To: design team
Subject: kick-off, dexterous robotic hand

Research labs that work on manipulation want a right hand for their robot arms that can use tools made for people. Grippers can't, and the hands they build themselves rarely survive a term. We'll offer a five-fingered dexterous robotic hand, complete with its drives, and sell about 120 a year. It is a premium product: performance and repair come before cost.

What it has to do:
- 20 joints, 16 of them driven independently. The fingers close to a fist, and the thumb meets both the index and the little fingertip.
- Hold 0.5 kg at the tip of any straight digit, in any pose of the arm. A fingertip presses with 10 N for a moment.
- Carry a 5 kg tool by its handle in a wrapped grasp. Allow 100 N on the palm for jolts.
- Close a finger from straight to fist in 0.5 s.

Limits:
- Wrist to middle fingertip, 220 mm at most. Palm up to 105 mm across, fingers up to 20 mm wide.
- From the arm's face to the middle fingertip, 500 mm at most. Whatever sits behind the wrist stays within 110 x 110 mm.
- Mass 1,100 g, since it comes off the arm's payload.

It bolts to an ISO 9409-1-50-4-M6 flange. It runs from the lab's 12 V supply (11 to 13 V), at 100 W in steady use and never over 20 A. The host talks CAN through an RJ45 socket. The cell's emergency stop cuts the 12 V. Use is indoors and dry, for whole working days.

Labs must be able to replace worn parts themselves, with hand tools.

We are a small precision machine shop with a nylon powder printer. There is no money for hard moulding tools, and two technicians build every hand.

# The design

**Where sixteen motors can go**

I start with torque. With 0.5 kg on a straight finger, 79.5 mm from its knuckle, the knuckle needs 4.9 N x 0.0795 m = 0.39 N m, or 0.40 with the finger's own weight. The sideways spread axis sits 7.5 mm further back and needs 0.44. The thumb swings about an axis along the hand, with its tip up to 100 mm out, and needs 0.50. A 10 N press asks 0.80 N m of a knuckle for a moment.

A bought serial bus servo of 34 x 20 x 23 mm gives 0.44 N m at 0.5 A, and I limit it to 0.86 N m at 1 A, or to 1.05 A at the thumb's root. It has its own encoder and driver. At 20 mm wide it can't go inside a finger that may itself be only 20. A palm some 35 mm thick takes them in one layer only, and sixteen cover 16 x 34 x 23 mm = 125 cm². A palm at the limits, about 105 x 125 mm, has 131 cm² before any finger root, thumb or wall. So the drives go into a forearm and pull the joints by tendons.

All sixteen servos on one face, two abreast, would make eight rows of 20.5 mm. Back to back on two faces they make four. The hand then ends 441 mm from the arm's face; with eight rows it would be 523 and break the limit. Three abreast on one face would end at 482, but the forearm, 80 mm wide over its covers with two, would grow by 34.5 and break the 110. Two identical milled trays therefore stand back to back, with eight servos on each outer face and the spools in the slot between them.

**Lines past bending joints**

One tendon per joint with a return spring would halve the lines. But the digit must hold 0.5 kg in any pose, so that spring would have to deliver about 0.4 N m, and closing would have nothing left. Each driven joint gets two opposed tendons on one spool: one winds in as the other pays out.

Idler pulleys at each joint would lose less to friction, but a bent knuckle would then pull on the joints beyond it. I run each line in a 1.5 mm coil sheath that ends on the link before its own joint, so the joints stay independent. The price is friction. At 0.06 and 290 degrees of bends, a knuckle's sheath passes e^-0.30 = 74 %.

The line is a 0.7 mm low-creep polyethylene braid. The spool's core is ten line diameters, 7 mm, for a pitch radius of 3.85. Peak pull is 0.86 / 0.00385 = 223 N, against 550 N for a knot. Dry turns on the drum take most of that off the knot. Joint pulleys have a 5 mm pitch radius, a gain of 1.30, and the thumb's swing has 6.5 mm. After sheath and bush friction that leaves, rated:

- knuckle and thumb root 0.41 N m
- spread 0.44
- middle joint 0.32
- thumb swing 0.53

Each spool runs in a 7 x 11 x 3 ball bearing in either tray and floats on the servo's spline, so the servo's output carries torque alone. With the line at its outermost turn, 3.8 mm off centre between bearings 13.4 mm apart, the nearer one takes 223 x 10.5 / 13.4 = 175 N of its 202 N static rating. The loop's preload, up to 20 N in each line, can add 20 N: that makes 195 N, and 204 at the thumb's root, which is over the rating. What is left of that preload at peak has to be worked out, or a stronger bearing fitted.

All sheaths start on one bar across the forearm. Under each opening sheath is a hollow M4 x 0.5 screw with a spring that seats at 17 N and keeps the loop taut. The closing sheath's spring seats at 5.3 N, so its ferrule stays down and holds the joint's zero.

**One joint, repeated**

At 120 hands a year I want few different pieces. The four fingers are alike but for the little one's spread stop, and one joint serves nearly everywhere: an 11.5 mm fork with two pressed bronze bushes, and a 3 mm tongue on a hardened 3 mm pin. A lug on the tongue runs in a notch of the fork and stops the joint a degree past its range, which also gives the servo its zero. Frames are milled from 7075, since they carry pins, pulleys and sheath stops in an 11.5 mm width. Their inside corners are cutter radii. Pulleys, spools and stops are turned.

Four joints need no drive. A bronze link crosses each finger's middle segment, from the pad side of the first to the back of the tip, so the end joint bends with the middle one: 82 degrees for 112.

The thumb turns through 120 degrees on a hollow 8 mm stainless journal. Its six onward sheaths run through the 5.4 mm bore, where they twist instead of being dragged round the outside.

Trays, base plate, arm adapter and palm frame are milled from 6061. Covers and digit shells are PA12 from our own printer, which needs no tools; walls are 1.2 to 1.5 mm, with catches and posts printed on. The palm cover has ribs and five posts that take a handle's load to the palm frame. Fingertip pads are silicone, poured over printed cores, which takes no hard tool either. The grip faces on the palm cover and the fingers' first shells are cut from 0.5 mm soft polyurethane sheet and bonded on with a flexible polyurethane adhesive; on silicone sheet glue wouldn't hold.

**Wires, air, build and repair**

The power plug and RJ45 jack sit at the forearm's foot on a bus board. From there each column of four servos hangs on one chained lead, 2 A at rated load. One lead passes the neck to the main board in the palm. A 30 mm fan blows in at the foot, and the air leaves through slots in the flanks.

The digits are built on the bench. The trays are closed over the loaded sheath bar; spools, fan, bus board and servos follow, then base plate, neck and palm frame. The digits are screwed on, the lines strung, with each servo lifted off in turn, and tensioned, and the covers close it. The adapter goes on the arm first, and the hand is screwed to its ears from the hand's side.

For repair, a padded core comes off with one screw. A worn grip face is changed together with its shell or the palm cover, which pull off by hand. With its servo off, a spool lifts out with its near bearing and is strung outside the tray.

**What holds and what doesn't**

- 20 joints, 16 driven: met.
- Fingers to a fist: met, with 80, 112 and 82 degrees at the three joints.
- Thumb to index and little fingertip: to be tested. Its swing runs from 12 to 132 degrees, its root from 10 to 70. With the thumb laid flat, below about 17 degrees, its shell grazes the palm before the root's upper stop. The controller must hold the root short of that; such a limit isn't in the model yet.
- 0.5 kg at any tip: to be tested. Spread needs 0.44 N m and has 0.44; the thumb root needs 0.41 and has 0.41. Both rest on an assumed sheath friction.
- 10 N press: to be tested. 0.80 / 0.0795 = 10 N, with no margin. If a finger falls short, its knuckle's current limit must rise too, as far as the spool's bearing allows. The thumb, with its longer lever, would reach only 0.80 / 0.0815 = 9.8 N at 1 A. So its root servo is allowed 1.05 A, which gives 0.84 / 0.0815 = 10.3 N, and 184 N on the bearing before preload.
- 5 kg tool by its handle: missed when a smooth handle hangs upright, where only friction holds and I estimate 2 to 4 kg on bare nylon. That is why palm cover and first shells have polyurethane grip faces; what they add has to be tried with 5 kg on an upright handle. The middle shells fold close onto the first ones in a fist, and stay bare. Across the handle I expect 3 to 5 kg, to be tested, and the torque that 5 kg takes there has to be worked out.
- 100 N on the palm: to be tested.
- Fist in 0.5 s: the middle joint needs 112 / 308 = 0.36 s at speed; with acceleration, and at 11 V, to be tested.
- Wrist to fingertip 200 mm, palm 92 mm, fingers 18.2 mm: met.
- Arm's face to fingertip 441 mm; forearm 95 mm over its screw ears and about 80 deep: met.
- Mass: missed. I estimate 1,270 g. The servos alone are 16 x 35.8 = 573 g, and lighter ones would cost the torque above. May it weigh that, plus what the locks named below add?
- Flange, CAN socket and 20 A: met, with four holes for M6 screws on a 50 mm circle, a 31.5 mm spigot and an RJ45 jack; peak draw is about 16 A.
- 100 W in steady use: met. With all sixteen turning at rated load it draws 16 x 0.5 + 0.16 = 8.2 A, which is 98 W at 12 V and 106 W at 13 V, but a stroke is over in about half a second. A servo that only holds that load turns about 2 W into heat, so with fan and main board a steady grasp takes at most 16 x 2 + 2 = 34 W. That leaves 66 W for the locks named below.
- Indoor, dry use: met. The joints are open, so the hand wouldn't stand water or grit.
- Whole working days: to be tested. I expect the servos to run some 30 K over the room in a long grasp, and 45 K with all sixteen loaded.
- Repair with hand tools: met for pads, grip faces, lines and servos (two screws and plugged leads each), to be tested for bushes and sheaths. The joints' bushes need a press and a reamer, and the sheaths are bonded in, so we sell spare digits with both fitted, each held by two screws. Their ferrules have to pass the neck: its window is 11.2 mm deep, and the sheaths leave a strip of 3.2 mm free along one side for collars of 3 mm. The whole swap has still to be tried. The lines are wear parts of unknown life. An endurance run, warm and loaded, must show whether they and the servos' gears last a term.
- 120 hands a year by two technicians: not shown. The hours to build and string one have to be timed on a prototype.
- Cost: not costed.

One danger, one trade-off. There are no brakes, so a loaded grasp opens when the emergency stop cuts the supply. A falling tool can hurt someone, so the spools that close a grasp need spring-applied locks, released by power or by hand; their room, mass and current have to be worked out, and until then a safe stop is missed. And the encoders sit at the servos: under 0.5 kg I expect the line to stretch by about 5 degrees of knuckle that nothing measures. At the fingertip that is 7 mm; we have to ask the labs whether they can work with it.

The model that follows is still without these locks. They, the spool bearings' load, the thumb root's limit, the 5 kg grasp, the open tests and answers on the mass and the stretch must all come before its release.

design.py (build123d, millimetres) builds the pieces and their assembly, and ends with product, the parts list, where each made piece names the folder of its shop programs. Its other words: bodies: what moves as one, the first standing still; joins: how the copies of a body hold; joints: a tree, each at 0 in the pose drawn; loops: pins that close a linkage; couples: gears, screws, belts and cables; cables: drawn only; order: each copy with the way it comes from, and how far; show: about six seconds of the product at work; stands: false if it is held, hung or bolted down; mounted: what a wall, door or bench holds; part_of: the larger machine; yearly: how many are made in a year; spec: the ratings, loads, sizes and flows of such a product; drives: what moves each axis; tools: tool points with their payload; harnesses: wires and cables with their ends, holds and runs, cut to length. Part 1 of 3:

FILE: design.py
"""Five-finger tendon hand (right): 20 joints, 16 of them driven from the forearm through sheathed tendons."""

import functools
import math
from collections import defaultdict

from build123d import *


# Axes. The back of the hand faces -y; heights h count from the palm's lower edge.
WRIST_Z = 244
FINGERS = {  # spread axis x and h, fan as drawn, least and most spread toward +x
    "index": (-29.5, 104, -8, -15, 10),
    "middle": (-7.5, 107.5, 0, -15, 15),
    "ring": (14.5, 104, 4.5, -10, 15),
    "little": (36.5, 90, 8, 0, 31),
}
MAKES_WAY = {"index spread": {"ring spread": 4, "middle spread": 8}, "middle spread": {"index spread": -7, "little spread": 9, "ring spread": 10},
             "ring spread": {"index spread": -2, "middle spread": -8, "little spread": 5}}
KNUCKLE_RISE, FIRST_L, MIDDLE_L, TIP_L = 7.5, 40.5, 22, 22.5  # from axis to axis, and to the tip
KNUCKLE_BEND, MIDDLE_BEND, END_BEND = 80, 112, 82
THUMB_X, THUMB_Y, THUMB_H = -25, 9, 56  # the opposition axis, and the height of the root joint
SWIVEL_L, THUMB_FIRST_L = 20, 42.5
OPPOSITION, THUMB_ROOT, THUMB_KNUCKLE, THUMB_END = (40, 12, 132), (39, 10, 70), (62, 0, 80), (8, 0, 80)  # as drawn, least, most

# One joint serves throughout: a fork with two greased bronze bushes, and a tongue on a pressed pin.
# A link's z runs along it
FRAME_W, FRAME_R, FORK_GAP, TONGUE_T = 11.5, 5.5, 6.5, 3
LANE = (TONGUE_T + FORK_GAP) / 4  # middle of the room between tongue and cheek
PIN_D, PIN_HOLE, PIN_L, SPREAD_PIN_L = 3, 2.985, 12, 20  # ISO 8734, pressed
# A lug on the tongue runs in a notch of one cheek, and stops the joint a degree past each end of its range
STOP_R, STOP_W, STOP_PLAY, STOP_BACK = 4.9, 2.5, 0.1, -50  # the last is its angle where sheaths or a link pass on the pad side
LEAD, CORNER = 0.3, 1.3  # lead-in chamfer; milled inside corner
FIRST_BLOCK, MIDDLE_BLOCK = (19, 29), (8.6, 14.5)  # where a frame is solid, between tongue and fork
PLATFORM_W, PLATFORM_Y, PLATFORM_Z = 10.6, (-4, 3.5), (7.4, 9)  # the tip frame's seat for its core
TENON_Y, TENON_TOP, TIP_SCREW = (PLATFORM_Y[0], 1), 13.3, (5, -1.5, 11.3)  # one screw from the side holds the core, so a worn pad is changed with the joint whole

# Each driven joint has a pulley and two opposed tendons, whose sheaths stop on the link before it
# Heat-set UHMWPE braid of the low-creep grade DM20, greased in its sheaths: it breaks at 1100 N, in a knot at 550 N, and stretches 1 % at 400 N.
TENDON_D, TENDON_HOLE = 0.7, 1.05
PULLEY_R, PULLEY_T, GROOVE_W, RIM = 5, 1.6, 0.8, 0.5  # pitch radius, width, groove, and rim over the pitch radius
PULLEY_X, PULLEY_BORE = (TONGUE_T + PULLEY_T) / 2, 3.02
KEY_D, KEY_L, KEY_R = 1.5, 4, 3.1  # spring pin that carries a pulley's torque
# Both tendons are one line, knotted at its middle, so no tail can pull through. At mid-travel the knot faces away from the sheaths, and both stay wrapped.
KNOT_D, KNOT_SINK = 3, 0.8  # its pocket, under the pitch radius; it is open to the rim, so a line is changed with the joint whole
KNOT_HOLE, MOUTH_X, DIVE = 0.75, 3.1, 55  # the two holes that lead there from the groove: size, half the span of their mouths, angle to the groove
SHEATH_D, SHEATH_SEAT = 1.5, 1.6  # flat-wire coil with an acetal liner, bonded into its stop in the digit; no bend is under radius 7
SHEATH_FRICTION = 0.06
SHEATH_TURNS = {"spread": 225, "knuckle": 290, "bend": 530, "thumb opposition": 260, "thumb root": 290, "thumb knuckle": 360, "thumb end": 590}  # degrees in all, at the worst pose
SEAT_Y, SEAT_DEPTH = 3.5, 2.5
BARREL_D, BARREL_L, BARREL_SEAT, BARREL_DEPTH = 3.5, 3.5, 3.55, 2.3  # a stop that is set into a frame from outside, across an open slot
FERRULE_D, FERRULE_L, FERRULE_HOLE, FERRULE_DEPTH, COLLAR, COLLAR_ROOM = 2.4, 4.5, 2.45, 4, (3, 1), 3.1  # a stop that stands in a plain hole

# Bushes: bore, seat, flange, its thickness, length under it. They bear 22 MPa at the drives' peak
# Those of a fork reach in to the tongue and its pulley: they centre it, and back it while the pin is pressed in flush with the near flange.
BUSH_BORE, SEAT, FLANGE_D, FLANGE_SEAT, FLANGE_T, SPREAD_FLANGE_T = 3.03, 4.5, 5.5, 5.7, 0.5, 0.7
SPINDLE_D, SPINDLE_SEAT, SPINDLE_FLANGE_T = 8, 10, 0.6
BUSH_GRIP, END_PLAY, BUSH_FRICTION = {SEAT: 0.02, SPINDLE_SEAT: 0.03}, 0.05, 0.1  # a reamer sizes each pair once it is pressed in
BUSHES = {"Long bush": (BUSH_BORE, SEAT, FLANGE_D, FLANGE_T, (FRAME_W - TONGUE_T) / 2 - END_PLAY),
          "Short bush": (BUSH_BORE, SEAT, FLANGE_D, FLANGE_T, (FRAME_W - TONGUE_T) / 2 - END_PLAY - PULLEY_T),
          "Spread bush": (BUSH_BORE, SEAT, FLANGE_D, SPREAD_FLANGE_T, 1.9),
          "Spindle bush": (SPINDLE_D, SPINDLE_SEAT, 11.8, SPINDLE_FLANGE_T, 3)}

# A crossed link bends a finger's end joint with its middle joint
CRANK, ROCKER = (4.7, 155), (5.4, 205)  # radius and angle of its pins on first frame and tip frame
LINK_T, LINK_EYE, LINK_HOLE = 1.5, 3.6, 2.03
LINK_PIN_D, LINK_PIN_L, DOWEL_FIT = 2, 5, 2.02  # ISO 2338, set in retaining compound; cheek and shell shut them in besides
LINK_LANE = (TONGUE_T / 2, 4.2), (-4, FRAME_R), (MIDDLE_BLOCK[0], 17.1)  # x, y and z of its way through a middle frame

# A finger's root, about its spread axis
TAB_W, TAB_Y, TAB_Z, TAB_EYE = 12, (6.75, 9.5), (-21.8, 6.3), 3.6  # the cheek on the palm's side
KNUCKLE_Y, KNUCKLE_FLOOR, KNUCKLE_SEAT = 6, (-3.5, 2.3), (2.6, 4.4)  # half depth, span of the floor, x and y of the sheath stops
KNUCKLE_WINDOW = (-2.3, 3.2)  # span in y of the way for the middle joint's sheaths
CHEEK_Y, BAR_W, BAR_Y, BAR_Z, SPREAD_SEAT = (-10.3, -7.8), 13, -4.7, (-10.5, -7.5), 4.5  # rear cheek, and the bar with its sheath stops
POST_W, POST_SINK, POST_SCREWS = 4.4, 0.8, (-13.5, -18.5)  # the post is let into palm frame and tab
POST_HEAD_ROOM = 2.3  # behind the palm frame, for the two cap screws that hold a post against a bent finger's side load; they are tightened to 0.45 N m
KNUCKLE_WAY, LITTLE_KNUCKLE_WAY = (3.4, 3.4, -13, 0), (-7.5, -2, -11, 0.8)  # the knuckle's sheaths pass the post: x at its foot; x, z and slope at its head
SPREAD_PULLEY_Y = -KNUCKLE_Y - PULLEY_T / 2
REAR_BUSH_Y = -KNUCKLE_Y - PULLEY_T - END_PLAY - SPREAD_FLANGE_T
# A stud on the swinging base runs in a slot inside the tab, and stops the spread a degree past the slot's span. The fingers swing there side by side for their zeros
SPREAD_STUD, STUD_DEPTH, TAIL_W, TAIL_T = (5.5, 190), 1.6, 3, 2.7  # its radius and angle; depth of the slot; the tail that it stands on
SPREAD_SPANS = {"Root tab": FINGERS["middle"][-2:], "Little root tab": FINGERS["little"][-2:]}

# Skins of the digits: rows of z, half width, depth of the back, depth of the pad.
FIRST_SKIN = [(-1, 9.1, 9, 7.8), (39.8, 8.4, 8.5, 6.9)]
MIDDLE_SKIN = [(0.8, 8.3, 8.5, 6.8), (21, 7.85, 8.3, 6.7)]
THUMB_SKIN = [(-2, 7.9, 7.9, 10.6), (10, 8.1, 7.9, 12.2), (22, 8.1, 7.9, 12.5), (32, 8, 7.6, 11.4), (41, 7.8, 7.1, 8.2)]
FINGER_TIP = ((-8.3, -2), (-8, 9), (-6.8, 18), (-2, TIP_L), (3.4, 19), (6.2, 11), (6.7, -2)), ((8.1, -3), (7.3, 9), (6, 24))  # side view, and half of the back view
THUMB_TIP = ((-8, -2), (-7.7, 9), (-6.3, 18), (-1.8, TIP_L + 0.5), (2.9, 19), (5.6, 11), (6.7, -2)), ((7.9, -3), (6.9, 9), (4, 24))
SHELL_WALL, SEAM_Y = 1.2, -4.3
TIP_START, PAD_END, TOUCH_Z, TOUCH_W, TOUCH_RISE = 1, 9.5, (11, 18), 6, 0.25  # where a tip begins; where its soft pad ends; its raised patch
PAD_KEY_D, PAD_KEYS = 2, [(-3.8, 14.2), (3.8, 14.2)]  # holes through the core, which the pad fills
BOSS_D, BOSS_SEAT, BOSS_H, PILOT, BACK_SCREW_Y = 3.4, 3.6, 2.5, 1.25, -0.7  # a back's screw boss
PEG_D, PEG_HOLE = 1.2, 1.4
FIRST_BOSS, MIDDLE_BOSS = (2.2, 24, 12), (-2.5, 11.5, 6)  # x and z of a back's screw, z of its peg
CATCH_Y, CATCH_SIZE, CATCH_DEPTH, BARB = -2.4, (3.2, 4), 0.7, 0.4  # a shell's snap
FIRST_RAMP, MIDDLE_RAMP, THUMB_RAMP = 0.4, 0.25, 0.6  # its sloped back lets go at a pull of 15 to 40 N; the stiffer the walls
SHELL_KEY, PRY_NOTCH = (3, 1.1), (3, 0.6)  # a stud that enters the counterbore of the back's screw, so a shell fits one way only; a notch in its seam
SHELL_NOTCH = (4, 13)  # in the pad face of a first shell: width, and its floor's distance from the middle joint
GRIP_T, FINGER_GRIP, PALM_GRIP = 0.5, ((-5.5, 5.5), (11.5, 26)), ((2, 30), (36, 76))  # polyurethane sheet on first shells and palm cover: thickness, and spans in x and z; clear of the thumb and of a fist's fingertips

# Thumb base
HOUSING_H, HOUSING_R = (25.6, 37.4), 6.6
HOUSING_LUG, HOUSING_SEAT, HOUSING_SCREWS = (7.8, 11.8), 5.1, [(-3, 31.5), (3, 31.5)]
SPINDLE_H, SPINDLE_R, SPINDLE_PLAY = 23.5, 6.5, 0.03  # height and pitch radius of its pulley; its running fit
SPINDLE_BORE, SPINDLE_FLARES = 5.4, (0.9, 0.4)
HUB_D, HUB_FLAT = 13, 3.5  # a flat carries its torque; a set screw in a dimple draws the flats together, and keeps the thumb on
SET_SCREW_H, SET_SCREW_L, DIMPLE_D = 41.3, 3, 2.6
SPINDLE_TURN = 90 + sum(OPPOSITION[1:]) / 2  # at mid-travel its knot faces away from the sheaths
HUB_Y, HUB_FLOOR = (HOUSING_H[1] + SPINDLE_FLANGE_T + END_PLAY - THUMB_H, -8.5), -11.5
HORN_W, HORN_T, HORN_R, HORN_PLAY = 3, 1.5, (7, 9.3), 0.14  # a horn on the hub meets a post of the housing a degree past each end of the opposition
HORN_RIB = HUB_D / 2 + 0.1
SWIVEL_WALL, SWIVEL_WAY, SWIVEL_SEAT_X = (-11, -6.5), 7.2, 2  # the wall with the root's sheath stops; width of the way to it
THUMB_WAY = (0.4, 4.4), (FIRST_BLOCK[0] - 2, FIRST_BLOCK[1] + 2.6)  # y and z of the channel in which the end joint's sheaths pass the first frame

# Palm: rows of h, thumb edge, far edge, depth of the back, depth of the palm.
PALM = [(0, -28.4, 28.4, 15.5, 14.8), (9, -33, 33.1, 16.1, 17.1), (21, -37, 37.6, 16.6, 18.5), (34, -40.1, 41.4, 17, 18.5), (47, -42.3, 44.5, 17, 17.4),
        (61, -43.4, 46.8, 17, 16), (75, -43.5, 48.3, 17, 14.6), (89, -42.9, 48.8, 16.7, 13.4), (102, -41.8, 48.4, 15.9, 12.4), (115, -40.2, 47, 14.4, 11.5)]
PALM_SEAM, PALM_WALL = -1, 1.5
BACK_ARCH = [(-37, 108.6), (-29, 111.3), (-19, 112.7), (-4, 113.2), (19, 112), (30, 109.2), (37, 105.5), (41.5, 100.5), (43.8, 94.5)]
NOTCH_W, NOTCH_DEPTH = 18, 9.5  # round each finger's root
SPREAD_ROOM_W, SHELL_HEEL, BACK_HEEL = 18.8, 0.4, 5.8  # room for a spread first segment: its width, and where it begins above the axis for the bent shell and for the back
RECESS_X, RECESS_H, RECESS_FLOOR, RECESS_TILT = -9, (43, 79), 9.8, 15  # the thumb's dish: inner edge, span, floor at that edge, fall toward the thumb
SLITS = [(-18, 68), (-21, 68.5), (-24, 69), (-15.7, 57)]
LIGHT_H, LIGHT_L, LIGHT_W, LIGHT_SEAT = 45, 21, 2.4, -14.8

# Inside the palm
GUSSET_X, GUSSET_H, GUSSET_POSTS, GUSSET_SINK = -27.5, (45.5, 77.5), [(-33, 53), (-33, 63)], 1.7
PLATE_Y, RIB_X, RIB_Y, TIE_BAR = (-10.8, -7.8), (15.6, 18.4), -2.8, (8, 15)
BACK_SCREWS = [(21, 22), (-18, 78.5), (23, 68)]  # clear of the sheaths, so that a straight driver reaches them with the digits on
BACK_TOE, TOE_W, TOE_L = (-24, 23), 4, 1.6  # under the thumb's sheaths the back cover hooks into the frame instead
PALM_WINDOWS = [((-29.5, -20.5), (39, 66)), ((20.5, 26.5), (38, 57))]
HOOKS = [(26, 31, 1), (32.5, 50, 1), (-20.7, 10.5, 1), (-19, 87, -1)]  # x, h, side of the barb
STAYS, STAY_D = [(30, 42), (3.5, 90), (-26.3, 15), (24.5, 15), (21.5, 62)], (3.6, 6.8)
PALM_RIB_Y, PALM_RIBS = 9.5, [((2.5, 5.5), (14, 90)), ((-50, 50), (13.5, 16.5)), ((-17, 50), (40, 42)), ((-9, 50), (61, 63))]  # their edge, and their spans in x and h
MAIN_BOARD, MAIN_BOARD_H, MAIN_BOARD_Y, BOARD_T = (29, 44), 50, -5.2, 1.6
MAIN_HOLES = [(x, y) for x in (-11.5, 11.5) for y in (-19, 19)]

# Neck: the dark band at the wrist
NECK_W, NECK_D, NECK_R, NECK_H = 50, 25, 10, (-7, 3)
NECK_SCREWS, NECK_SINK = [(x, y) for x in (-20, 20) for y in (-5.3, 5.3)], 4
NECK_DOWELS = [(side * 20, side * 1.9) for side in (-1, 1)]  # one in each tray
LUG_X, LUG_T, LUG_H, LUG_SCREWS = (6.5, 15.5), 5.2, 18, [(x, h) for x in (-11, 11) for h in (7.5, 14)]
WIRE_WAY, SHEATH_WINDOW = (0, -6.6, 11, 5.6), (0, 4.6, 32, 11.2)  # x, y, width, depth
NECK_POCKET = (7.2, 15.7), (-10.6, -2.7), 6.5  # spans in x and y, and depth, of the hollow under each lug
PORT_PITCH, PORT_ROWS = 1.8, {-1: 5, 1: 7.5}  # where the sheaths pass that window
# Under the neck each sheath lies in a bow, which gives what its tensioner and the joints that it crosses can draw. Those that cross joints bow toward the back.
JOINT_DRAWS, LEAST_DRAW = {"bend": 1.5, "knuckle": 2.5, "end": 4.5}, 0.3

# Forearm: rows of z, half width, half depth, width of the rounded flank
FOREARM = [(9.2, 39, 39.5, 11), (48, 39.3, 39.5, 11), (88, 39.6, 39.6, 11), (126, 39.9, 38.9, 11), (163, 38.5, 33.2, 12.5), (203, 31.9, 24.8, 15), (221, 30.1, 21.6, 15.5), (239, 28.6, 18.8, 16)]
WRIST_BLEND = 1  # on the covers' edges at the neck
FOREARM_WALL = 1.3

# Sixteen bus servos sit on the outer faces of two like trays. Their spools span the slot between the trays; each winds one tendon in and pays the other out
DRIVE_SIZE, DRIVE_OFFSET, DRIVE_GAP, DRIVE_PILOT = (34, 20, 23), 7.5, 0.5, (11, 1)  # the case; its output off the middle; room between cases; the boss round the output
DRIVE_BOLTS, DRIVE_GRIP = [(side * 15, side * 8) for side in (-1, 1)], 16.5  # two corner screws, from the case's middle; the length that they clamp
DRIVE_SOCKET, SOCKET_SINK = 6, 2.5  # its two sockets off the middle, and under its back
SPLINE_TEETH, SPLINE_D, SPLINE_TOP = 25, (4.42, 4.95), 4.2  # the 25-tooth servo spline
DRIVE_RATED, DRIVE_PEAK, DRIVE_SPEED = 0.44, 0.86, 400  # N m at 0.5 A; N m at the 1 A to which it is limited, of 1.39 stalled; degrees a second under rated load
PEAK_AMPS = {"thumb root": 1.05}  # the one limit that differs, for the thumb's longer lever; its tendon then bears 234 N, and its spool's bearing 184 N
DRIVE_MIDDLES = [side * (DRIVE_SIZE[0] + DRIVE_GAP) / 2 for side in (-1, 1)]
DRIVE_ROWS = [116 - row * (DRIVE_SIZE[1] + DRIVE_GAP) for row in range(4)]
DRIVE_SPOTS = [(x + bank * DRIVE_OFFSET, z, bank) for x in DRIVE_MIDDLES for bank in (-1, 1) for z in DRIVE_ROWS]  # x and z of a spool, and the side of its servo

# The two trays; sizes are those of the front one
TRAY_X, TRAY_Y, TRAY_Z = DRIVE_MIDDLES[1] + DRIVE_SIZE[0] / 2, (5.2, 9.3), (13, WRIST_Z + NECK_H[0])
WEB_T, RIB_W, RING_D, TRAY_CORNER = 1.5, 4, 13.4, 1.6
LEG_W, FOOT_L, RAIL_X, TOP_X, TOP_Y, TOP_L = 6, 9, (24.7, 29.3), (17, 23.3), 8.3, 10
LEG_X, RIB_MIDDLE = TRAY_X - LEG_W / 2, sum(TRAY_Y) / 2
PILLAR_D, PILLAR_X, TRAY_SCREWS, TRAY_DOWEL = 5, DRIVE_SPOTS[-1][0], (42, 128.5), sum(DRIVE_ROWS) / len(DRIVE_ROWS)  # the trays meet on pillars, between a column's tendons
TRAY_WINDOWS, PEEP = [(-19.5, -10), (-5, 5), (10, 19.5)], (8, 6.4)  # spans in x of those above the drives; size of those between the rows
COVER_SCREWS = [(TRAY_X, 31.5), (RAIL_X[1], 191)]
COVER_HOLE = 2.6  # ISO 273 coarse for M2, in the printed covers

# A spool runs in a bearing in each tray. It floats on the servo's spline, which so carries torque alone
# With its servo off, it lifts out with the near bearing, and is strung outside the tray.
BEARING = (7, 8.05, 11, 3)  # MR117ZZ: bore, over the inner ring, outside, width; the one beside the loaded tendon carries 93 N rated and 176 N at peak, of 202 N static
BEARING_SEAT, BEARING_LIP, BEARING_PLAY = BEARING[2] + 0.02, 9.8, 0.1
JOURNAL_FITS = (0.004, -0.006)  # k5 at the servo, g5 at the far end
SPLINE_PLAY, SPLINE_HOLE, SPLINE_FLOOR, CHIP_ROOM = 0.04, 4.55, SPLINE_TOP - TRAY_Y[1] + LEAD, 1
SPOOL_CORE, SPOOL_D, DRUM_W, SHOULDER = 10 * TENDON_D, 9.4, 8.6, (7.9, 0.3)
SPOOL_R = (SPOOL_CORE + TENDON_D) / 2  # a tendon bears 114 N rated and 223 N at peak, a fifth of its breaking load; no spool turns more than 203 degrees
# Each tendon's knot lies in a pocket under the drum's face. It leaves by a bell mouth opposite, and two and a half dry turns or more take four fifths of the pull off both.
TIE_Y, TIE_HOLE, BELL_R, BELL_TOP, KNOT_POCKET, WRAP = 1.7, 1, 1, 3.15, (2.6, 2.8), 990  # the last is its angle on the drum at mid-travel

# The sheath bar, on which all sheaths start
REAR, MID, FRONT = -4.3, 0, 4.3  # y of its rows: closing tendons on plain seats in the middle, opening tendons on tensioners behind and before them
SHEATH_STARTS = [  # for each drive of the two left columns: x and row of its opening tendon, x of its closing one; each runs straight, within 10 degrees of its hole
    (-20, REAR, -28), (-34, FRONT, -14.7), (-34.5, REAR, -11.1), (-13, REAR, -35), (-12, FRONT, -6.5), (-19.5, FRONT, -2), (3, REAR, -18.3), (4.5, FRONT, -21.9)]
SHEATH_STARTS += [tuple(-v for v in start) for start in SHEATH_STARTS[4:] + SHEATH_STARTS[:4]]
SHEATH_BAR_X, SHEATH_BAR_Y, SHEATH_BAR_Z = 37.5, 8.3, (149.5, 154)
KEEL_Y, KEEL_Z, LEDGE_Y, LAND_L, BAR_PLAY = 2, 142, 6.8, 3, 0.05  # its keel; the trays' ledge that it stands on, and their lands that shut it in
TENSIONER_D, TENSIONER_PITCH, TENSIONER_L, TENSIONER_HEAD, TENSIONER_AF = 4, 0.5, 16, 3, 4
# Of a tensioner's 12 of travel, the loop's two springs take 4.9, tying and bedding the knots about 2, and 5 are left for service.
RELIEF_D, RELIEF_L, TENSIONER_OUT = 3.35, 1.3, 7  # the thread's relief; how far the head stands off the bar
# Under each ferrule lies a spring. The opening tendon's seats at 17 N and keeps the loop taut: a mm of creep costs it 5.5 N.
# The closing tendon's seats at 5.3 N, so that ferrule stays down and holds the joint's zero; it lifts only to take up slack while the opening tendon pulls.
SPRING_D, SPRINGS = 2.4, {"Tension spring": (0.48, 14, 12.3, 9.2), "Slack spring": (0.4, 11, 8.3, 6.5)}  # wire, coils, free and seated length
SPRING_BORE = 2.55  # a seated spring at the top of its tolerance stays free in it

# The forearm's foot
BASE_Z, BASE_W, SPIGOT_D, BASE_WINDOW = (9, 13.5), 24, 18, (11.5, 25.5)
FOOT_SCREWS = [(x, y) for x in (-LEG_X, LEG_X) for y in (-6.3, 6.3)]
ADAPTER_SCREWS, EAR_W = [(x, y) for x in (-43, 43) for y in (-17, 17)], 9  # in ears outside the covers
ISO_D, ISO_PCD, ISO_SPIGOT, ISO_PIN, ISO_FACE = 63, 50, 31.5, 6, 3  # ISO 9409-1-50-4-M6
ADAPTER_PILOTS, PILOT_LEAD, ADAPTER_BORES, ADAPTER_FLOOR = (ISO_SPIGOT - 0.02, SPIGOT_D - 0.04), 0.4, (28, 15), 1.5
ADAPTER_POCKETS = [((-25.5, -16.5), (-8.5, 8.5)), ((16.5, 28.5), (-8.5, 8.5)), ((-10.5, 10.5), (-28.5, -16.5)), ((-11.5, -5), (16, 27)), ((5, 11.5), (16, 27))]  # spans in x and y
ADAPTER_DOWEL, ADAPTER_DOWEL_L, ADAPTER_DOWEL_FIT = (-28.5, 0), 8, 3.03

# A fan blows into the forearm's foot. The air rises along the servos' cases and through the slot, and leaves through the covers' flanks
FAN_S, FAN_T, FAN_PITCH, FAN_BORE, FAN_HUB, FAN_Z = 30, 10, 24, 28.4, 16, 29
FAN_SCREWS = [(side * FAN_PITCH / 2, FAN_Z + FAN_PITCH / 2) for side in (-1, 1)]
VENT_W, VENT_PITCH, INLETS, OUTLET_COUNT, OUTLET_L, OUTLET = 2.2, 3.5, (17, 23, 26, 27, 26, 23, 17), 5, 14, (17, 139)

# Bus board and leads; the four servos of a column hang on one chain
STANDOFFS, STANDOFF_L = [(x, z) for x in (-LEG_X, LEG_X) for z in (24, 39)], 12
BUS_BOARD_X, BUS_BOARD_Z, BUS_BOARD_Y = 34.2, (14, 43.5), -TRAY_Y[1] - STANDOFF_L
POWER_PLUG, DATA_JACK, PALM_PORT, FAN_PORT = (13.5, 21), (-13.5, 23.5), (4.5, 39.5), (0, 17.5)
CHAIN_PORTS = {-1: (DRIVE_MIDDLES[1], 40), 1: (19, 34.5)}  # for the right column of each bank
PLUG_PINS, JACK_PEGS = (7.2, 4.5), (11.43, 3.45, 1.75)  # XT60 and RJ45: pitch, hole, and drop below the middle
VOLTS, DRIVE_AMPS, PALM_AMPS, FAN_AMPS = 12, 0.5, 0.1, 0.06
BUSES = {-1: "DATA_REAR", 1: "DATA_FRONT"}
PALM_LEAD = {"+12V_PALM": "red", "GND": "black", BUSES[-1]: "yellow", BUSES[1]: "green", "HOST_H": "white", "HOST_L": "blue"}
FAN_LEAD = {"+12V_FAN": "red", "GND": "black"}
LINK_LEAD_L, CHAIN_LEAD_L, PALM_LEAD_L, FAN_LEAD_L = 15, {-1: 15, 1: 62}, (130, 125, 16), 32  # free lengths

# Screws, by thread. Those in metal go in with medium-strength thread locker.
CLEAR = {1.6: 1.8, 2: 2.2, 2.2: 2.4, 2.5: 2.7, 3: 3.4, 6: 6.6}
HEAD_ROOM = {1.6: 3.3, 2: 4.4, 3: 5.9, 6: 11}
SINK = 2.24  # ISO 10642: head over thread

UP, DOWN = (Align.CENTER, Align.CENTER, Align.MIN), (Align.CENTER, Align.CENTER, Align.MAX)
CUT, KEEP = Mode.SUBTRACT, Mode.INTERSECT
X, Y, Z = Vector(1, 0, 0), Vector(0, 1, 0), Vector(0, 0, 1)
SIDES = (-1, 1)


def polar(radius, angle):
    """(y, z) at an angle from a link's direction toward its pad."""
    return radius * math.sin(math.radians(angle)), radius * math.cos(math.radians(angle))


LINK_FROM, LINK_TO = Vector(0, *polar(*CRANK)), Vector(0, *polar(*ROCKER)) + Z * MIDDLE_L
LINK_L = (LINK_TO - LINK_FROM).length


def knot_angle(travel):
    """Where a pulley's knot lies on its link; travel ends in the joint's least and most angle."""
    return -sum(travel[-2:]) / 2


def sheath_start(drive, side):
    """x and y at which a drive's opening (side -1) or closing (1) tendon enters the sheath bar, and the side of the spool that it leaves."""
    opening, row, closing = SHEATH_STARTS[drive]
    return *((closing, MID) if side > 0 else (opening, row)), side if closing > opening else -side


def at_y(y):
    """Sketch plane with x and z as its axes; it extrudes toward -y."""
    return Plane.XZ.offset(-y)


def patch(u, v, radius=0, mode=Mode.ADD):
    """A rectangle over the spans u and v, in the open sketch."""
    with Locations((sum(u) / 2, sum(v) / 2)):
        size = abs(u[1] - u[0]), abs(v[1] - v[0])
        return RectangleRounded(*size, radius, mode=mode) if radius else Rectangle(*size, mode=mode)


def outline(corners, radius=0, mode=Mode.ADD):
    """A polygon with rounded corners, in the open sketch."""
    face = Face(Wire.make_polygon([(*c, 0) for c in corners]))
    face = face if face.normal_at().Z > 0 else Face(Wire.make_polygon([(*c, 0) for c in reversed(corners)]))
    add(face.fillet_2d(radius, face.vertices()) if radius else face, mode=mode)


def round_in(radius):
    """Rounds all inside corners of the open sketch, as a cutter leaves them."""
    offset(amount=radius)
    offset(amount=-radius)


def mirrored(half):
    return [*half, *[(-u, v) for u, v in reversed(half)]]


def block(x, y, z, mode=Mode.ADD):
    with Locations((sum(x) / 2, sum(y) / 2, sum(z) / 2)):
        Box(*(abs(b - a) for a, b in (x, y, z)), mode=mode)


def stud(at, along, d, length):
    with Locations(Plane(at, z_dir=along)):
        Cylinder(d / 2, length, align=UP)


def hole(at, along, d, depth, lead=0):
    """A hole from a point on a face, with a 45 degree lead-in or countersink."""
    with Locations(Plane(at, z_dir=along)):
        Cylinder(d / 2, depth, align=UP, mode=CUT)
        if lead:
            Cone(d / 2 + lead, d / 2, lead, align=UP, mode=CUT)


def sunk_hole(at, along, thread, depth):
    hole(at, along, CLEAR[thread], depth, (SINK * thread - CLEAR[thread]) / 2)


def sheath_stop(at, along, seat, length):
    """A seat for a sheath's coil, and the way of its tendon beyond."""
    # The sheath's liner runs on through that way as its bush; it isn't drawn
    hole(at, along, SHEATH_SEAT, seat)
    hole(at, along, TENDON_HOLE, length)


def ferrule_hole(at, length):
    """A hole along z, with a spot face for the ferrule's collar."""
    hole(at, Z, FERRULE_HOLE, length)
    hole(at, -Z, COLLAR_ROOM, 2)


# ---------------------------------------------------------------- frames of the digits


def stop_outline(angle, play=0.0):
    """A stop's lug, which points at the joint's axis, in the open sketch."""
    with Locations(polar(STOP_R + 2, angle)):
        SlotCenterToCenter(4, STOP_W + 2 * play, rotation=90 - angle)


def stop_lug(side, root=0, reach=FRAME_W / 2):
    """It stands toward the back or, given a root, runs on as a rib to the metal at that z."""
    with BuildSketch(Plane.YZ) as lug:
        stop_outline(0 if root else STOP_BACK)
        patch((-FRAME_R, FRAME_R), (0, root + 0.5 if root else FRAME_R), mode=KEEP)
        if root:
            patch((-3, 3), (root, root + 0.5))
            fillet([v for v in lug.vertices() if abs(v.Y - root) < 0.01 and abs(v.X) < STOP_W], CORNER)
    extrude(lug.sketch, amount=reach, dir=X * side)


def fork_seats(z, side, lug, travel):
    """Both seats, and on one side the notch for a lug that stands at that angle on the next link."""
    least, most = (lug + angle for angle in travel[-2:])
    with BuildSketch(Plane((side * FRAME_W / 2, 0, z), Y, X)) as notch:
        with BuildLine(mode=Mode.PRIVATE):
            arc = CenterArc((0, 0), STOP_R, 90 - most, most - least)
        SlotArc(arc, STOP_W + 2 * STOP_PLAY)
        for angle in (least, most):
            stop_outline(angle, STOP_PLAY)
    extrude(notch.sketch, amount=(FRAME_W - FORK_GAP) / 2, dir=-X * side, mode=CUT)
    for way in SIDES:
        hole((way * FRAME_W / 2, 0, z), -X * way, SEAT, (FRAME_W - FORK_GAP) / 2, LEAD / 2)


def tongue_holes(travel):
    hole((TONGUE_T / 2, 0, 0), -X, PIN_HOLE, TONGUE_T, LEAD / 2)
    hole((TONGUE_T / 2, *polar(KEY_R, knot_angle(travel) - 90)), -X, KEY_D, TONGUE_T)


def segment_frame(length, solid, boss, reliefs, travel):
    """Tongue, block and fork. reliefs: (y, z, radius) of hollows on the pad side, into which the neighbours fold."""
    with BuildPart() as frame:
        with BuildSketch(Plane.YZ):
            with Locations((0, length / 2)):
                SlotCenterToCenter(length, 2 * FRAME_R, rotation=90)
            for y, z, radius in reliefs:
                with Locations((y, z)):
                    Circle(radius, mode=CUT)
        extrude(amount=FRAME_W / 2, both=True)
        for side in SIDES:
            block((side * TONGUE_T / 2, side * FRAME_W), (-FRAME_W, FRAME_W), (-FRAME_W, solid[0]), CUT)
            with BuildSketch(Plane.YZ.offset(side * FRAME_W / 2)):  # the shell's barb catches here
                with Locations((CATCH_Y, sum(solid) / 2)):
                    RectangleRounded(*CATCH_SIZE, CORNER)
            extrude(amount=-side * CATCH_DEPTH, mode=CUT)
        with BuildSketch(Plane.XZ):
            patch((-FORK_GAP / 2, FORK_GAP / 2), (solid[1], length + FRAME_W), CORNER)
        extrude(amount=FRAME_W, both=True, mode=CUT)
        tongue_holes(travel)
        x, z, peg = boss
        hole((x, -FRAME_R, z), Y, CLEAR[1.6], 2 * FRAME_R)
        hole((x, -FRAME_R, z), Y, BOSS_SEAT, BOSS_H)
        hole((x, FRAME_R, z), -Y, HEAD_ROOM[1.6], FRAME_R - BACK_SCREW_Y)
        hole((0, -FRAME_R, peg), Y, PEG_HOLE, 2)
    return frame.part


def sheath_slot(x, solid, side):
    """Spans in x, y and z of the open slot in which a sheath and its tendon pass a frame's block."""
    return (x - SHEATH_SEAT / 2, x + SHEATH_SEAT / 2), (side * (SEAT_Y - SHEATH_SEAT / 2), side * FRAME_R), (solid[0], solid[1] + CORNER)


def barrel_seats(x, solid):
    for side in SIDES:
        block(*sheath_slot(x, solid, side), CUT)
        hole((x, side * FRAME_R, sum(solid) / 2), -Y * side, BARREL_SEAT, BARREL_L)


def make_first_frame():
    with BuildPart() as frame:
        add(segment_frame(FIRST_L, FIRST_BLOCK, FIRST_BOSS, [(5.8, 8, 4.2), (5.6, FIRST_L - 8.2, 3.1)], (0, KNUCKLE_BEND)))
        stop_lug(-1)
        barrel_seats(-PULLEY_X, FIRST_BLOCK)
        fork_seats(FIRST_L, 1, STOP_BACK, (0, MIDDLE_BEND))
        hole(LINK_FROM + (FRAME_W / 2, 0, FIRST_L), -X, DOWEL_FIT, (FRAME_W - FORK_GAP) / 2)
    return frame.part


def make_thumb_first_frame():
    with BuildPart() as frame:
        add(segment_frame(THUMB_FIRST_L, FIRST_BLOCK, FIRST_BOSS, [(14.4, 6.5, 10)], THUMB_ROOT))  # the end joint's sheaths cross in this hollow
        stop_lug(-1)
        barrel_seats(-PULLEY_X, FIRST_BLOCK)
        fork_seats(THUMB_FIRST_L, 1, 0, THUMB_KNUCKLE)
        with BuildSketch(Plane.YZ.offset(TONGUE_T / 2)):
            patch(*THUMB_WAY, CORNER)
        extrude(amount=FRAME_W, mode=CUT)
    return frame.part


def middle_frame(travel, end_travel):
    with BuildPart() as frame:
        add(segment_frame(MIDDLE_L, MIDDLE_BLOCK, MIDDLE_BOSS, [(5.9, MIDDLE_L - 5.4, 2.7)], travel))
        fork_seats(MIDDLE_L, -1, 0, end_travel)
    return frame.part


def make_middle_frame():
    with BuildPart() as frame:
        add(middle_frame((0, MIDDLE_BEND), (0, END_BEND)))
        across, (floor, top), (start, end) = LINK_LANE
        with BuildSketch(at_y(top)):
            patch(across, (start - 1.5, end), CORNER)
        extrude(amount=top - floor, mode=CUT)
        stop_lug(1)
    return frame.part


def make_thumb_middle_frame():
    with BuildPart() as frame:
        add(middle_frame(THUMB_KNUCKLE, THUMB_END))
        stop_lug(1, MIDDLE_BLOCK[0])
        barrel_seats(PULLEY_X, MIDDLE_BLOCK)
    return frame.part


def make_tip_frame():
    with BuildPart() as frame:
        with BuildSketch(Plane.YZ) as side:
            Circle(FRAME_R)
            patch(PLATFORM_Y, (0, PLATFORM_Z[1]))
            with Locations(polar(*ROCKER)):
                Circle(LINK_EYE / 2)  # tail for the link's pin
            fillet([v for v in side.vertices() if abs(math.hypot(v.X, v.Y) - FRAME_R) < 0.01 and abs(v.Y) > 1], 1.6)
            patch(TENON_Y, (0, TENON_TOP), 1.5)
            fillet([v for v in side.vertices() if abs(v.Y - PLATFORM_Z[1]) < 0.01 and abs(v.X - TENON_Y[1]) < 0.01], CORNER)
        extrude(amount=TONGUE_T / 2, both=True)
        block((-PLATFORM_W / 2, PLATFORM_W / 2), PLATFORM_Y, PLATFORM_Z)
        stop_lug(-1, PLATFORM_Z[0], PLATFORM_W / 2)
        tongue_holes(THUMB_END)
        hole((TONGUE_T / 2, *polar(*ROCKER)), -X, DOWEL_FIT, TONGUE_T)
        hole((TONGUE_T / 2, *TIP_SCREW[1:]), -X, 1.6, TONGUE_T)
    return frame.part


def make_knuckle():
    """The swinging base: it spreads on a pin along y, and is the fork of the knuckle joint."""
    low, high = KNUCKLE_FLOOR
    with BuildPart() as knuckle:
        with BuildSketch(Plane.YZ):
            outline(mirrored([(KNUCKLE_Y, low), (KNUCKLE_Y, 3), (FRAME_R, KNUCKLE_RISE)]))
            with Locations((0, KNUCKLE_RISE)):
                Circle(FRAME_R)
        extrude(amount=FRAME_W / 2, both=True)
        block((-FORK_GAP / 2, FORK_GAP / 2), (-FRAME_W, FRAME_W), (high, 20), CUT)
        with BuildSketch(Plane.XY.offset(low)):
            patch((-FORK_GAP / 2, FORK_GAP / 2), KNUCKLE_WINDOW, CORNER)
        extrude(amount=high - low, mode=CUT)
        x, z = polar(*SPREAD_STUD)
        block((x - TAIL_W / 2, x + TAIL_W / 2), (KNUCKLE_Y - TAIL_T, KNUCKLE_Y), (z - TAIL_W / 2, low))
        stud((x, KNUCKLE_Y, z), Y, STOP_W, TAB_Y[0] + STUD_DEPTH - KNUCKLE_Y - 2 * STOP_PLAY)
        fork_seats(KNUCKLE_RISE, -1, STOP_BACK, (0, KNUCKLE_BEND))
        hole((0, KNUCKLE_Y, 0), -Y, PIN_HOLE, 2 * KNUCKLE_Y, LEAD)
        hole((-KEY_R, -KNUCKLE_Y, 0), Y, KEY_D, KEY_L - PULLEY_T + 0.3)
        for side in SIDES:
            sheath_stop((KNUCKLE_SEAT[0], side * KNUCKLE_SEAT[1], low), Z, SEAT_DEPTH, high - low)
    return knuckle.part


def post_outline(play=0.0):
    with Locations((0, sum(POST_SCREWS) / 2)):
        SlotCenterToCenter(POST_SCREWS[0] - POST_SCREWS[1], POST_W + play, rotation=90)


def make_root_bracket():
    """Rear cheek of the spread joint, the bar on which its sheaths stop, and the post that carries the tab."""
    foot, head = PLATE_Y[1] - POST_SINK, TAB_Y[0] + POST_SINK
    with BuildPart() as bracket:
        with BuildSketch(at_y(CHEEK_Y[1])):
            outline(mirrored([(BAR_W / 2, BAR_Z[0]), (BAR_W / 2, BAR_Z[1]), (4.5, 0)]))
            Circle(4.5)
        extrude(amount=CHEEK_Y[1] - CHEEK_Y[0])
        block((-BAR_W / 2, BAR_W / 2), (CHEEK_Y[1], BAR_Y), BAR_Z)
        with BuildSketch(at_y(BAR_Y)) as tee:
            outline(mirrored([(POST_W / 2, POST_SCREWS[0]), (POST_W / 2, BAR_Z[0]), (BAR_W / 2, BAR_Z[0]), (BAR_W / 2, BAR_Z[1])]))
            fillet([v for v in tee.vertices() if abs(v.Y - BAR_Z[0]) < 0.01 and abs(v.X) < POST_W], 1.55)
        extrude(amount=BAR_Y - foot)
        with BuildSketch(at_y(head)):
            post_outline()
        extrude(amount=head - foot)
        hole((0, REAR_BUSH_Y, 0), Y, FLANGE_SEAT, CHEEK_Y[1] - REAR_BUSH_Y)  # a push on the finger's pad seats the bush's flange here
        hole((0, REAR_BUSH_Y, 0), -Y, SEAT, CHEEK_Y[1] - CHEEK_Y[0], LEAD / 2)
        for z in POST_SCREWS:
            hole((0, foot, z), Y, 2, 5.5)
            hole((0, head, z), -Y, 2, 5.5)
        for side in SIDES:
            ferrule_hole((side * SPREAD_SEAT, SPREAD_PULLEY_Y, BAR_Z[0]), FERRULE_L + 0.3)
    return bracket.part


def make_root_tab(kind):
    (radius, angle), (least, most) = SPREAD_STUD, SPREAD_SPANS[kind]
    with BuildPart() as tab:
        with BuildSketch(at_y(TAB_Y[1])) as face:
            outline([(-TAB_W / 2, TAB_Z[0]), (TAB_W / 2, TAB_Z[0]), (TAB_W / 2, 3), (0, TAB_Z[1] + 1), (-TAB_W / 2, 3)])
            fillet([v for v in face.vertices() if v.Y > 0], 4.4)
            fillet(face.vertices().group_by(Axis.Y)[0], 2)
        extrude(amount=TAB_Y[1] - TAB_Y[0])
        with BuildSketch(at_y(TAB_Y[0])):
            post_outline(0.04)
        extrude(amount=-POST_SINK, mode=CUT)
        with BuildSketch(at_y(TAB_Y[0])):
            with BuildLine(mode=Mode.PRIVATE):
                arc = CenterArc((0, 0), radius, 90 - angle - most, most - least)
            SlotArc(arc, STOP_W + 2 * STOP_PLAY)
        extrude(amount=-STUD_DEPTH, mode=CUT)
        hole((0, TAB_Y[0], 0), Y, SEAT, BUSHES["Spread bush"][-1] + 0.1, LEAD / 2)
        hole((0, TAB_Y[0], 0), Y, TAB_EYE, TAB_Y[1] - TAB_Y[0])
        for z in POST_SCREWS:
            sunk_hole((0, TAB_Y[1], z), -Y, 2, TAB_Y[1] - TAB_Y[0])
    return tab.part


def make_coupling_link():
    """Its bow passes the middle joint's bush. It is of bronze, and so its own bearing on the steel pins."""
    with BuildPart() as link:
        with BuildSketch():
            outline([(0.7, -1.3), (3.5, 1.4), (6.2, 1.4), (LINK_L, -1.4), (LINK_L, 0.9), (6.4, 3.8), (2.6, 3.8), (-0.3, 1.3)])
            with Locations((0, 0), (LINK_L, 0)):
                Circle(LINK_EYE / 2)
                Circle(LINK_HOLE / 2, mode=CUT)
        extrude(amount=LINK_T)
    return link.part


def sheave(radius):
    """Half section of a grooved rim with that pitch radius, from its lower face to its upper one."""
    half = [(radius + RIM, PULLEY_T / 2), (radius + RIM, GROOVE_W / 2), (radius - TENDON_D / 2, GROOVE_W / 2)]
    return [*[(r, -z) for r, z in half], *reversed(half)]


def mouth_angle(radius):
    return math.degrees(math.asin(MOUTH_X / radius))


def knot_holes(radius, turn=0):
    """Mouth and direction of the two holes that lead from the groove to the knot."""
    angle = mouth_angle(radius)
    return [(Vector(*polar(radius, side * angle - turn)), Vector(*polar(1, side * (angle - 90 - DIVE) - turn))) for side in SIDES]


def knot_pocket(radius, turn=0):
    hole((*polar(radius - KNOT_SINK, -turn), -PULLEY_T / 2), Z, KNOT_D, PULLEY_T)
    for mouth, along in knot_holes(radius, turn):  # tumbling rounds their mouths
        hole(mouth, along, KNOT_HOLE, MOUTH_X - RIM)


def make_pulley():
    with BuildPart() as pulley:
        with BuildSketch(Plane.XZ):
            outline([(0, -PULLEY_T / 2), *sheave(PULLEY_R), (0, PULLEY_T / 2)])
        revolve(axis=Axis.Z)
        for x, d in ((0, PULLEY_BORE), (KEY_R, KEY_D)):
            hole((x, 0, -PULLEY_T / 2), Z, d, PULLEY_T)
        knot_pocket(PULLEY_R)
    return pulley.part


def bush_section(kind):
    """Outline from the nose to the flange's outer face; the flange bears on z = 0."""
    _, seat, flange, thick, length = BUSHES[kind]
    radius = (seat + BUSH_GRIP[seat]) / 2
    return [(radius - LEAD / 3, -length), (radius, LEAD - length), (radius, 0), (flange / 2, 0), (flange / 2, thick)]


def make_bush(kind):
    bore, _, _, thick, length = BUSHES[kind]
    with BuildPart() as bush:
        with BuildSketch(Plane.XZ):
            outline([(0, -length), *bush_section(kind), (0, thick)])
        revolve(axis=Axis.Z)
        hole((0, 0, thick), -Z, bore, thick + length, LEAD / 2)
    return bush.part


def make_sheath_stop():
    """A barrel whose outer face is at z = 0; the sheath enters along x."""
    with BuildPart() as barrel:
        Cylinder(BARREL_D / 2, BARREL_L, align=DOWN)
        chamfer(barrel.edges().sort_by(Axis.Z)[0], LEAD / 2)
        sheath_stop((-BARREL_D / 2, 0, SEAT_Y - FRAME_R), X, BARREL_DEPTH, BARREL_D)
    return barrel.part


def make_ferrule():
    """It is bonded on a sheath's end; its collar bears on z = 0."""
    with BuildPart() as ferrule:
        Cylinder(FERRULE_D / 2, FERRULE_L, align=DOWN)
        chamfer(ferrule.edges().sort_by(Axis.Z)[0], LEAD / 3)
        stud((0, 0, 0), Z, *COLLAR)
        sheath_stop((0, 0, COLLAR[1]), -Z, FERRULE_DEPTH, COLLAR[1] + FERRULE_L)
    return ferrule.part


# ---------------------------------------------------------------- thumb base


def stop_posts(span):
    """Both posts that the hub's horn meets, over a span of radii, in the open sketch."""
    for angle, side in zip(OPPOSITION[1:], (1, -1)):
        with Locations(Rot(0, 0, -angle)):
            patch(span, [side * (HORN_W / 2 + HORN_PLAY + across) for across in (0, HORN_W)])


def make_thumb_housing():
    """About the opposition axis; z is the height h."""
    low, high = HOUSING_H
    foot = PLATE_Y[1] - THUMB_Y
    with BuildPart() as housing:
        with BuildSketch(Plane.XY.offset(low)):
            Circle(HOUSING_R)
            patch((-HOUSING_R, HOUSING_R), (foot, 0))
            stop_posts((0, HORN_R[1]))
            round_in(1.6)
        extrude(amount=high - low)
        with BuildSketch(Plane.XY.offset(high)):
            stop_posts(HORN_R)
        extrude(amount=THUMB_H + HUB_Y[0] + HORN_T - high)
        block((0, HOUSING_LUG[1]), (-HOUSING_R, HOUSING_R), (low, low + 3.5))
        block(HOUSING_LUG, (-HOUSING_R, HOUSING_R), (SPINDLE_H - 1.7, low))
        hole((0, 0, high), -Z, SPINDLE_SEAT, high - low, LEAD)
        hole((0, 0, low), Z, SPINDLE_SEAT, 1, LEAD)
        for x, h in HOUSING_SCREWS:
            hole((x, foot, h), Y, 2.5, 6.5)
        for side in SIDES:
            sheath_stop((HOUSING_LUG[1], side * HOUSING_SEAT, SPINDLE_H), -X, SEAT_DEPTH, HOUSING_LUG[1] - HOUSING_LUG[0])
    return housing.part


def spindle_section():
    shoulder, top = HOUSING_H[0] - SPINDLE_FLANGE_T - END_PLAY - SPINDLE_H, THUMB_H + HUB_FLOOR - SPINDLE_H
    radius = (SPINDLE_D - SPINDLE_PLAY) / 2
    return [*sheave(SPINDLE_R), (SPINDLE_SEAT / 2, PULLEY_T / 2), (SPINDLE_SEAT / 2, shoulder), (radius, shoulder), (radius, top - LEAD), (radius - LEAD, top)]


def make_thumb_spindle():
    """Hollow journal with the opposition pulley as its head; six sheaths twist in its bore."""
    rim = spindle_section()
    low, high, flat = rim[0][1], rim[-1][1], HUB_FLAT - SPINDLE_PLAY / 2
    with BuildPart() as spindle:
        with BuildSketch(Plane.XZ):
            outline([(0, low), *rim, (0, high)])
        revolve(axis=Axis.Z)
        for z, along, flare in zip((low, high), (Z, -Z), SPINDLE_FLARES):
            hole((0, 0, z), along, SPINDLE_BORE, high - low, flare)
        knot_pocket(SPINDLE_R, SPINDLE_TURN)
        with BuildSketch(Plane((0, 0, high), Y, Z)):  # the flat; its bevels clear the milled corners of the hub
            outline(mirrored([(1.4, flat), (3.4, flat - 0.7), (3.4, SPINDLE_D)]))
        extrude(amount=HUB_Y[0] - HUB_FLOOR, mode=CUT)
        hole((HUB_D / 2, 0, SET_SCREW_H - SPINDLE_H), -X, DIMPLE_D, SET_SCREW_L)
    return spindle.part


def make_thumb_swivel():
    """Fork of the thumb's root joint, on a hub about y at z = -SWIVEL_L."""
    low, high = HUB_Y
    with BuildPart() as swivel:
        with BuildSketch(Plane.YZ) as arm:
            outline([(high - 1, -SWIVEL_L - 6), (high + 3.5, -SWIVEL_L - 6), (FRAME_R, -SWIVEL_L + 3), (FRAME_R, 0), (-FRAME_R, 0), (-FRAME_R, -6.5), (high - 1, -11.5)])
            fillet(arm.vertices().sort_by_distance((-FRAME_R, -6.5))[0], 3.2)
            Circle(FRAME_R)
        extrude(amount=FRAME_W / 2, both=True)
        with BuildSketch(Plane.XZ):
            SlotCenterToCenter(2 * SWIVEL_L, FRAME_W, rotation=90)
            patch((-FORK_GAP / 2, FORK_GAP / 2), (SWIVEL_WALL[1], 10), CORNER, CUT)
        extrude(amount=FRAME_W, both=True, mode=KEEP)
        stud((0, low, -SWIVEL_L), Y, HUB_D, high - low)
        for reach, top in ((HORN_RIB, HUB_FLOOR), (HORN_R[1], low + HORN_T)):
            block((-HORN_W / 2, HORN_W / 2), (low, top), (-SWIVEL_L - reach, -SWIVEL_L))
        with BuildSketch(at_y(FRAME_R)):
            patch((-SWIVEL_WAY / 2, SWIVEL_WAY / 2), (-30, SWIVEL_WALL[0]), 1.6)
        extrude(amount=FRAME_R - HUB_FLOOR, mode=CUT)
        block((-FORK_GAP / 2, -0.1), (-3.6, FRAME_R), (SWIVEL_WALL[0] - 2, SWIVEL_WALL[1] + 2), CUT)  # lane of the four sheaths that go on
        with BuildSketch(at_y(HUB_FLOOR).shift_origin((0, HUB_FLOOR, -SWIVEL_L))) as socket:
            Circle(SPINDLE_D / 2)
            patch((-SPINDLE_D, SPINDLE_D), (HUB_FLAT, SPINDLE_D), mode=CUT)
            fillet(socket.vertices().group_by(Axis.Y)[-1], 1.6)
        extrude(amount=HUB_FLOOR - low, mode=CUT)
        hole((0, SET_SCREW_H - THUMB_H, -SWIVEL_L), -Z, 2.5, HUB_D)
        fork_seats(0, -1, STOP_BACK, THUMB_ROOT)
        for side in SIDES:
            ferrule_hole((SWIVEL_SEAT_X, side * SEAT_Y, SWIVEL_WALL[0]), FERRULE_L + CORNER)
    return swivel.part

# ---------------------------------------------------------------- skins of the digits


def digit_section(z, half, back, pad):
    """A crowned back between two bevels, flat sides, and a rounded pad."""
    with BuildSketch(Plane.XY.offset(z)) as section:
        with BuildLine():
            ThreePointArc((2.2 - half, 0.45 - back), (0, -back), (half - 2.2, 0.45 - back))
            ThreePointArc((-half, pad - 0.3), (0, pad), (half, pad - 0.3))
            for side in SIDES:
                Polyline((side * (half - 2.2), 0.45 - back), (side * half, min(2.2 - back, -6.2)), (side * half, pad - 0.3))
        make_face()
        fillet([v for v in section.vertices() if v.Y > 0], 2.4)
        fillet([v for v in section.vertices() if v.Y < 0], 1)
    return section.sketch.face()


@functools.cache
def digit_skin(*rows):
    with BuildPart() as skin:
        loft([digit_section(*row) for row in rows])
    return skin.part


def segment_back(rows, boss, start):
    """The white back of a segment: one screw from inside, and a peg."""
    x, z, peg = boss
    with BuildPart() as back:
        add(digit_skin(*rows))
        block((-12, 12), (-12, SEAM_Y), (start, 60), KEEP)
        block((-FRAME_W / 2 - 0.2, FRAME_W / 2 + 0.2), (-FRAME_R, 0), (-5, 60), CUT)
        block((-6.1, 6.1), (-FRAME_R - 0.35, 0), (-5, 4), CUT)  # clears the fork before it
        block((-3.4, 3.4), (-FRAME_R - 0.35, 0), (rows[-1][0] - 3, 60), CUT)  # and the pulley after it
        stud((x, -FRAME_R, z), Y, BOSS_D, BOSS_H)
        stud((0, -FRAME_R, peg), Y, PEG_D, 1.4)
        hole((x, BOSS_H - FRAME_R, z), -Y, PILOT, BOSS_H + 1.8)
    return back.part


def make_first_back():
    return segment_back(FIRST_SKIN, FIRST_BOSS, -5)


def make_thumb_back():
    return segment_back(THUMB_SKIN, FIRST_BOSS, 0.5)


def make_middle_back():
    with BuildPart() as back:
        add(segment_back(MIDDLE_SKIN, MIDDLE_BOSS, -5))
        hole((-1.9, 0, MIDDLE_L), X, 2 * ROCKER[0] + LINK_EYE + 0.5, 5.4)  # room for the link's eye
    return back.part


def segment_shell(rows, solid, boss, ramp, side_view):
    """The black channel that snaps over a frame from the pad side. side_view: its outline in y and z, mitred for the joints' travel."""
    middle = sum(solid) / 2
    with BuildPart() as shell:
        add(digit_skin(*rows))
        for k, (z, half, _, pad) in enumerate(rows):
            floor = max(pad - 1.35, FRAME_R + 0.1)
            with BuildSketch(Plane.XY.offset(z + 0.1 * ((k == len(rows) - 1) - (k == 0)))):
                outline(mirrored([(half - SHELL_WALL, -10), (half - SHELL_WALL, floor - 1.3), (half - 2.05, floor)]))
        loft(mode=CUT)
        with BuildPart(mode=Mode.PRIVATE) as saddle:  # rests on the frame's block
            block((-6.7, 6.7), (FRAME_R - 1.5, max(row[3] for row in rows)), (middle - 2.5, middle + 2.5))
            block((-FRAME_W / 2 - 0.1, FRAME_W / 2 + 0.1), (0, FRAME_R), (0, 60), CUT)
            add(digit_skin(*[(z, half - 0.5, back, pad - 0.5) for z, half, back, pad in rows]), mode=KEEP)
        add(saddle.part)
        stud((boss[0], FRAME_R, boss[1]), -Y, *SHELL_KEY)
        block((FRAME_W / 2, 12), (SEAM_Y, SEAM_Y + 0.1 + PRY_NOTCH[1]), (middle - PRY_NOTCH[0] / 2, middle + PRY_NOTCH[0] / 2), CUT)
        with BuildSketch(Plane.YZ):  # the gaps on the pad side are as wide as the joints' travel needs
            outline([(SEAM_Y + 0.1, side_view[0][1]), *side_view, (SEAM_Y + 0.1, 60)])
        extrude(amount=12, both=True, mode=KEEP)
        hook, tip, wall = CATCH_Y + CATCH_SIZE[0] / 2 - 0.05, FRAME_W / 2 - BARB, min(rows, key=lambda row: abs(row[0] - middle))[1] - 0.6
        with BuildSketch(Plane.XY.offset(middle)):
            for side in SIDES:
                outline([(side * u, v) for u, v in ((wall, hook + ramp), (tip + 2 * BARB, hook + ramp), (tip, hook - ramp), (tip, hook - 1.1), (tip + 2 * BARB, hook - 2.7), (wall, hook - 2.7))])
        extrude(amount=1, both=True)
    return shell.part


def make_first_shell():
    end = FIRST_L
    with BuildPart() as shell:
        add(segment_shell(FIRST_SKIN, FIRST_BLOCK, FIRST_BOSS, FIRST_RAMP, [(0, -5), (0, -1.5), (9, 2), (9, end - 11.9), (2.6, end - 8.8), (0.2, end), (0.2, 60)]))
        with BuildSketch(at_y(10)):  # arch over the root tab, and the notch at the far end
            patch((-7, 7), (-10, 9.9), 4)
            patch((-SHELL_NOTCH[0] / 2, SHELL_NOTCH[0] / 2), (end - SHELL_NOTCH[1], end), 0.8)
        extrude(amount=8, mode=CUT)
    return shell.part


def make_middle_shell():
    end = MIDDLE_L
    with BuildPart() as shell:
        add(segment_shell(MIDDLE_SKIN, MIDDLE_BLOCK, MIDDLE_BOSS, MIDDLE_RAMP, [(-0.8, -5), (-0.8, 0.3), (5.5, 5.6), (9, 6.8), (9, end - 6.4), (3.6, end - 6.6), (0.4, end - 0.5), (0.4, 60)]))
        block((-FORK_GAP / 2 - 0.1, FORK_GAP / 2 + 0.1), (4, 9), (0, MIDDLE_BLOCK[0]), CUT)  # window, widened for the closing tendon and the link's bow
        hole((0, 0, 0), X, PIN_D + 0.5, 12)  # way of the joint's pin
    return shell.part


def make_thumb_shell():
    end = THUMB_FIRST_L
    return segment_shell(THUMB_SKIN, FIRST_BLOCK, FIRST_BOSS, THUMB_RAMP, [(-3.6, 0.5), (-2, -1.5), (4, -1.5), (8, 3.2), (14, 3.2),
                                                                           (14, end - 6.5), (7, end - 6.3), (3.8, end - 6), (0.4, end - 0.3), (0.4, 60)])


def grip_sheet(skin, x, z):
    """Soft sheet that lies on a skin's pad side, over the spans x and z."""
    with BuildPart() as sheet:
        with BuildSketch(at_y(30)):
            patch(x, z, 3)
        extrude(amount=28)
        add(Pos(0, GRIP_T, 0) * skin, mode=KEEP)
        add(skin, mode=CUT)
    return sheet.part


def make_finger_grip():
    return grip_sheet(digit_skin(*FIRST_SKIN), *FINGER_GRIP)


@functools.cache
def tip_skin(side_view, back_view):
    with BuildPart() as skin:
        with BuildSketch(Plane.YZ):
            with BuildLine():
                rim = Spline(*side_view, tangents=((0, 1), (0, -1)))
                Line(rim @ 0, rim @ 1)
            make_face()
        extrude(amount=9, both=True)
        with BuildSketch(Plane.XZ):
            with BuildLine():
                left, right = ThreePointArc(*mirrored(back_view)[3:]), ThreePointArc(*back_view)
                Line(left @ 0, right @ 1)
                Line(left @ 1, right @ 0)
            make_face()
        extrude(amount=12, both=True, mode=KEEP)
        fillet([e for e in skin.edges() if e.length > 30], 2.1)
        block((-12, 12), (-12, 12), (TIP_START, 30), KEEP)
    return skin.part


def core_outline():
    """Side view of the tip's black core, over which the pad wraps."""
    with BuildSketch(Plane.YZ) as core:
        with BuildLine():
            arch = Spline((-5.6, PAD_END), (-4.6, 15), (-2, 17.6), (1.3, 15), (3.5, PAD_END))
            Polyline(arch @ 1, (9, PAD_END), (9, 0), (-5.9, 0), (-5.9, 4), arch @ 0)
        make_face()
    return core.sketch
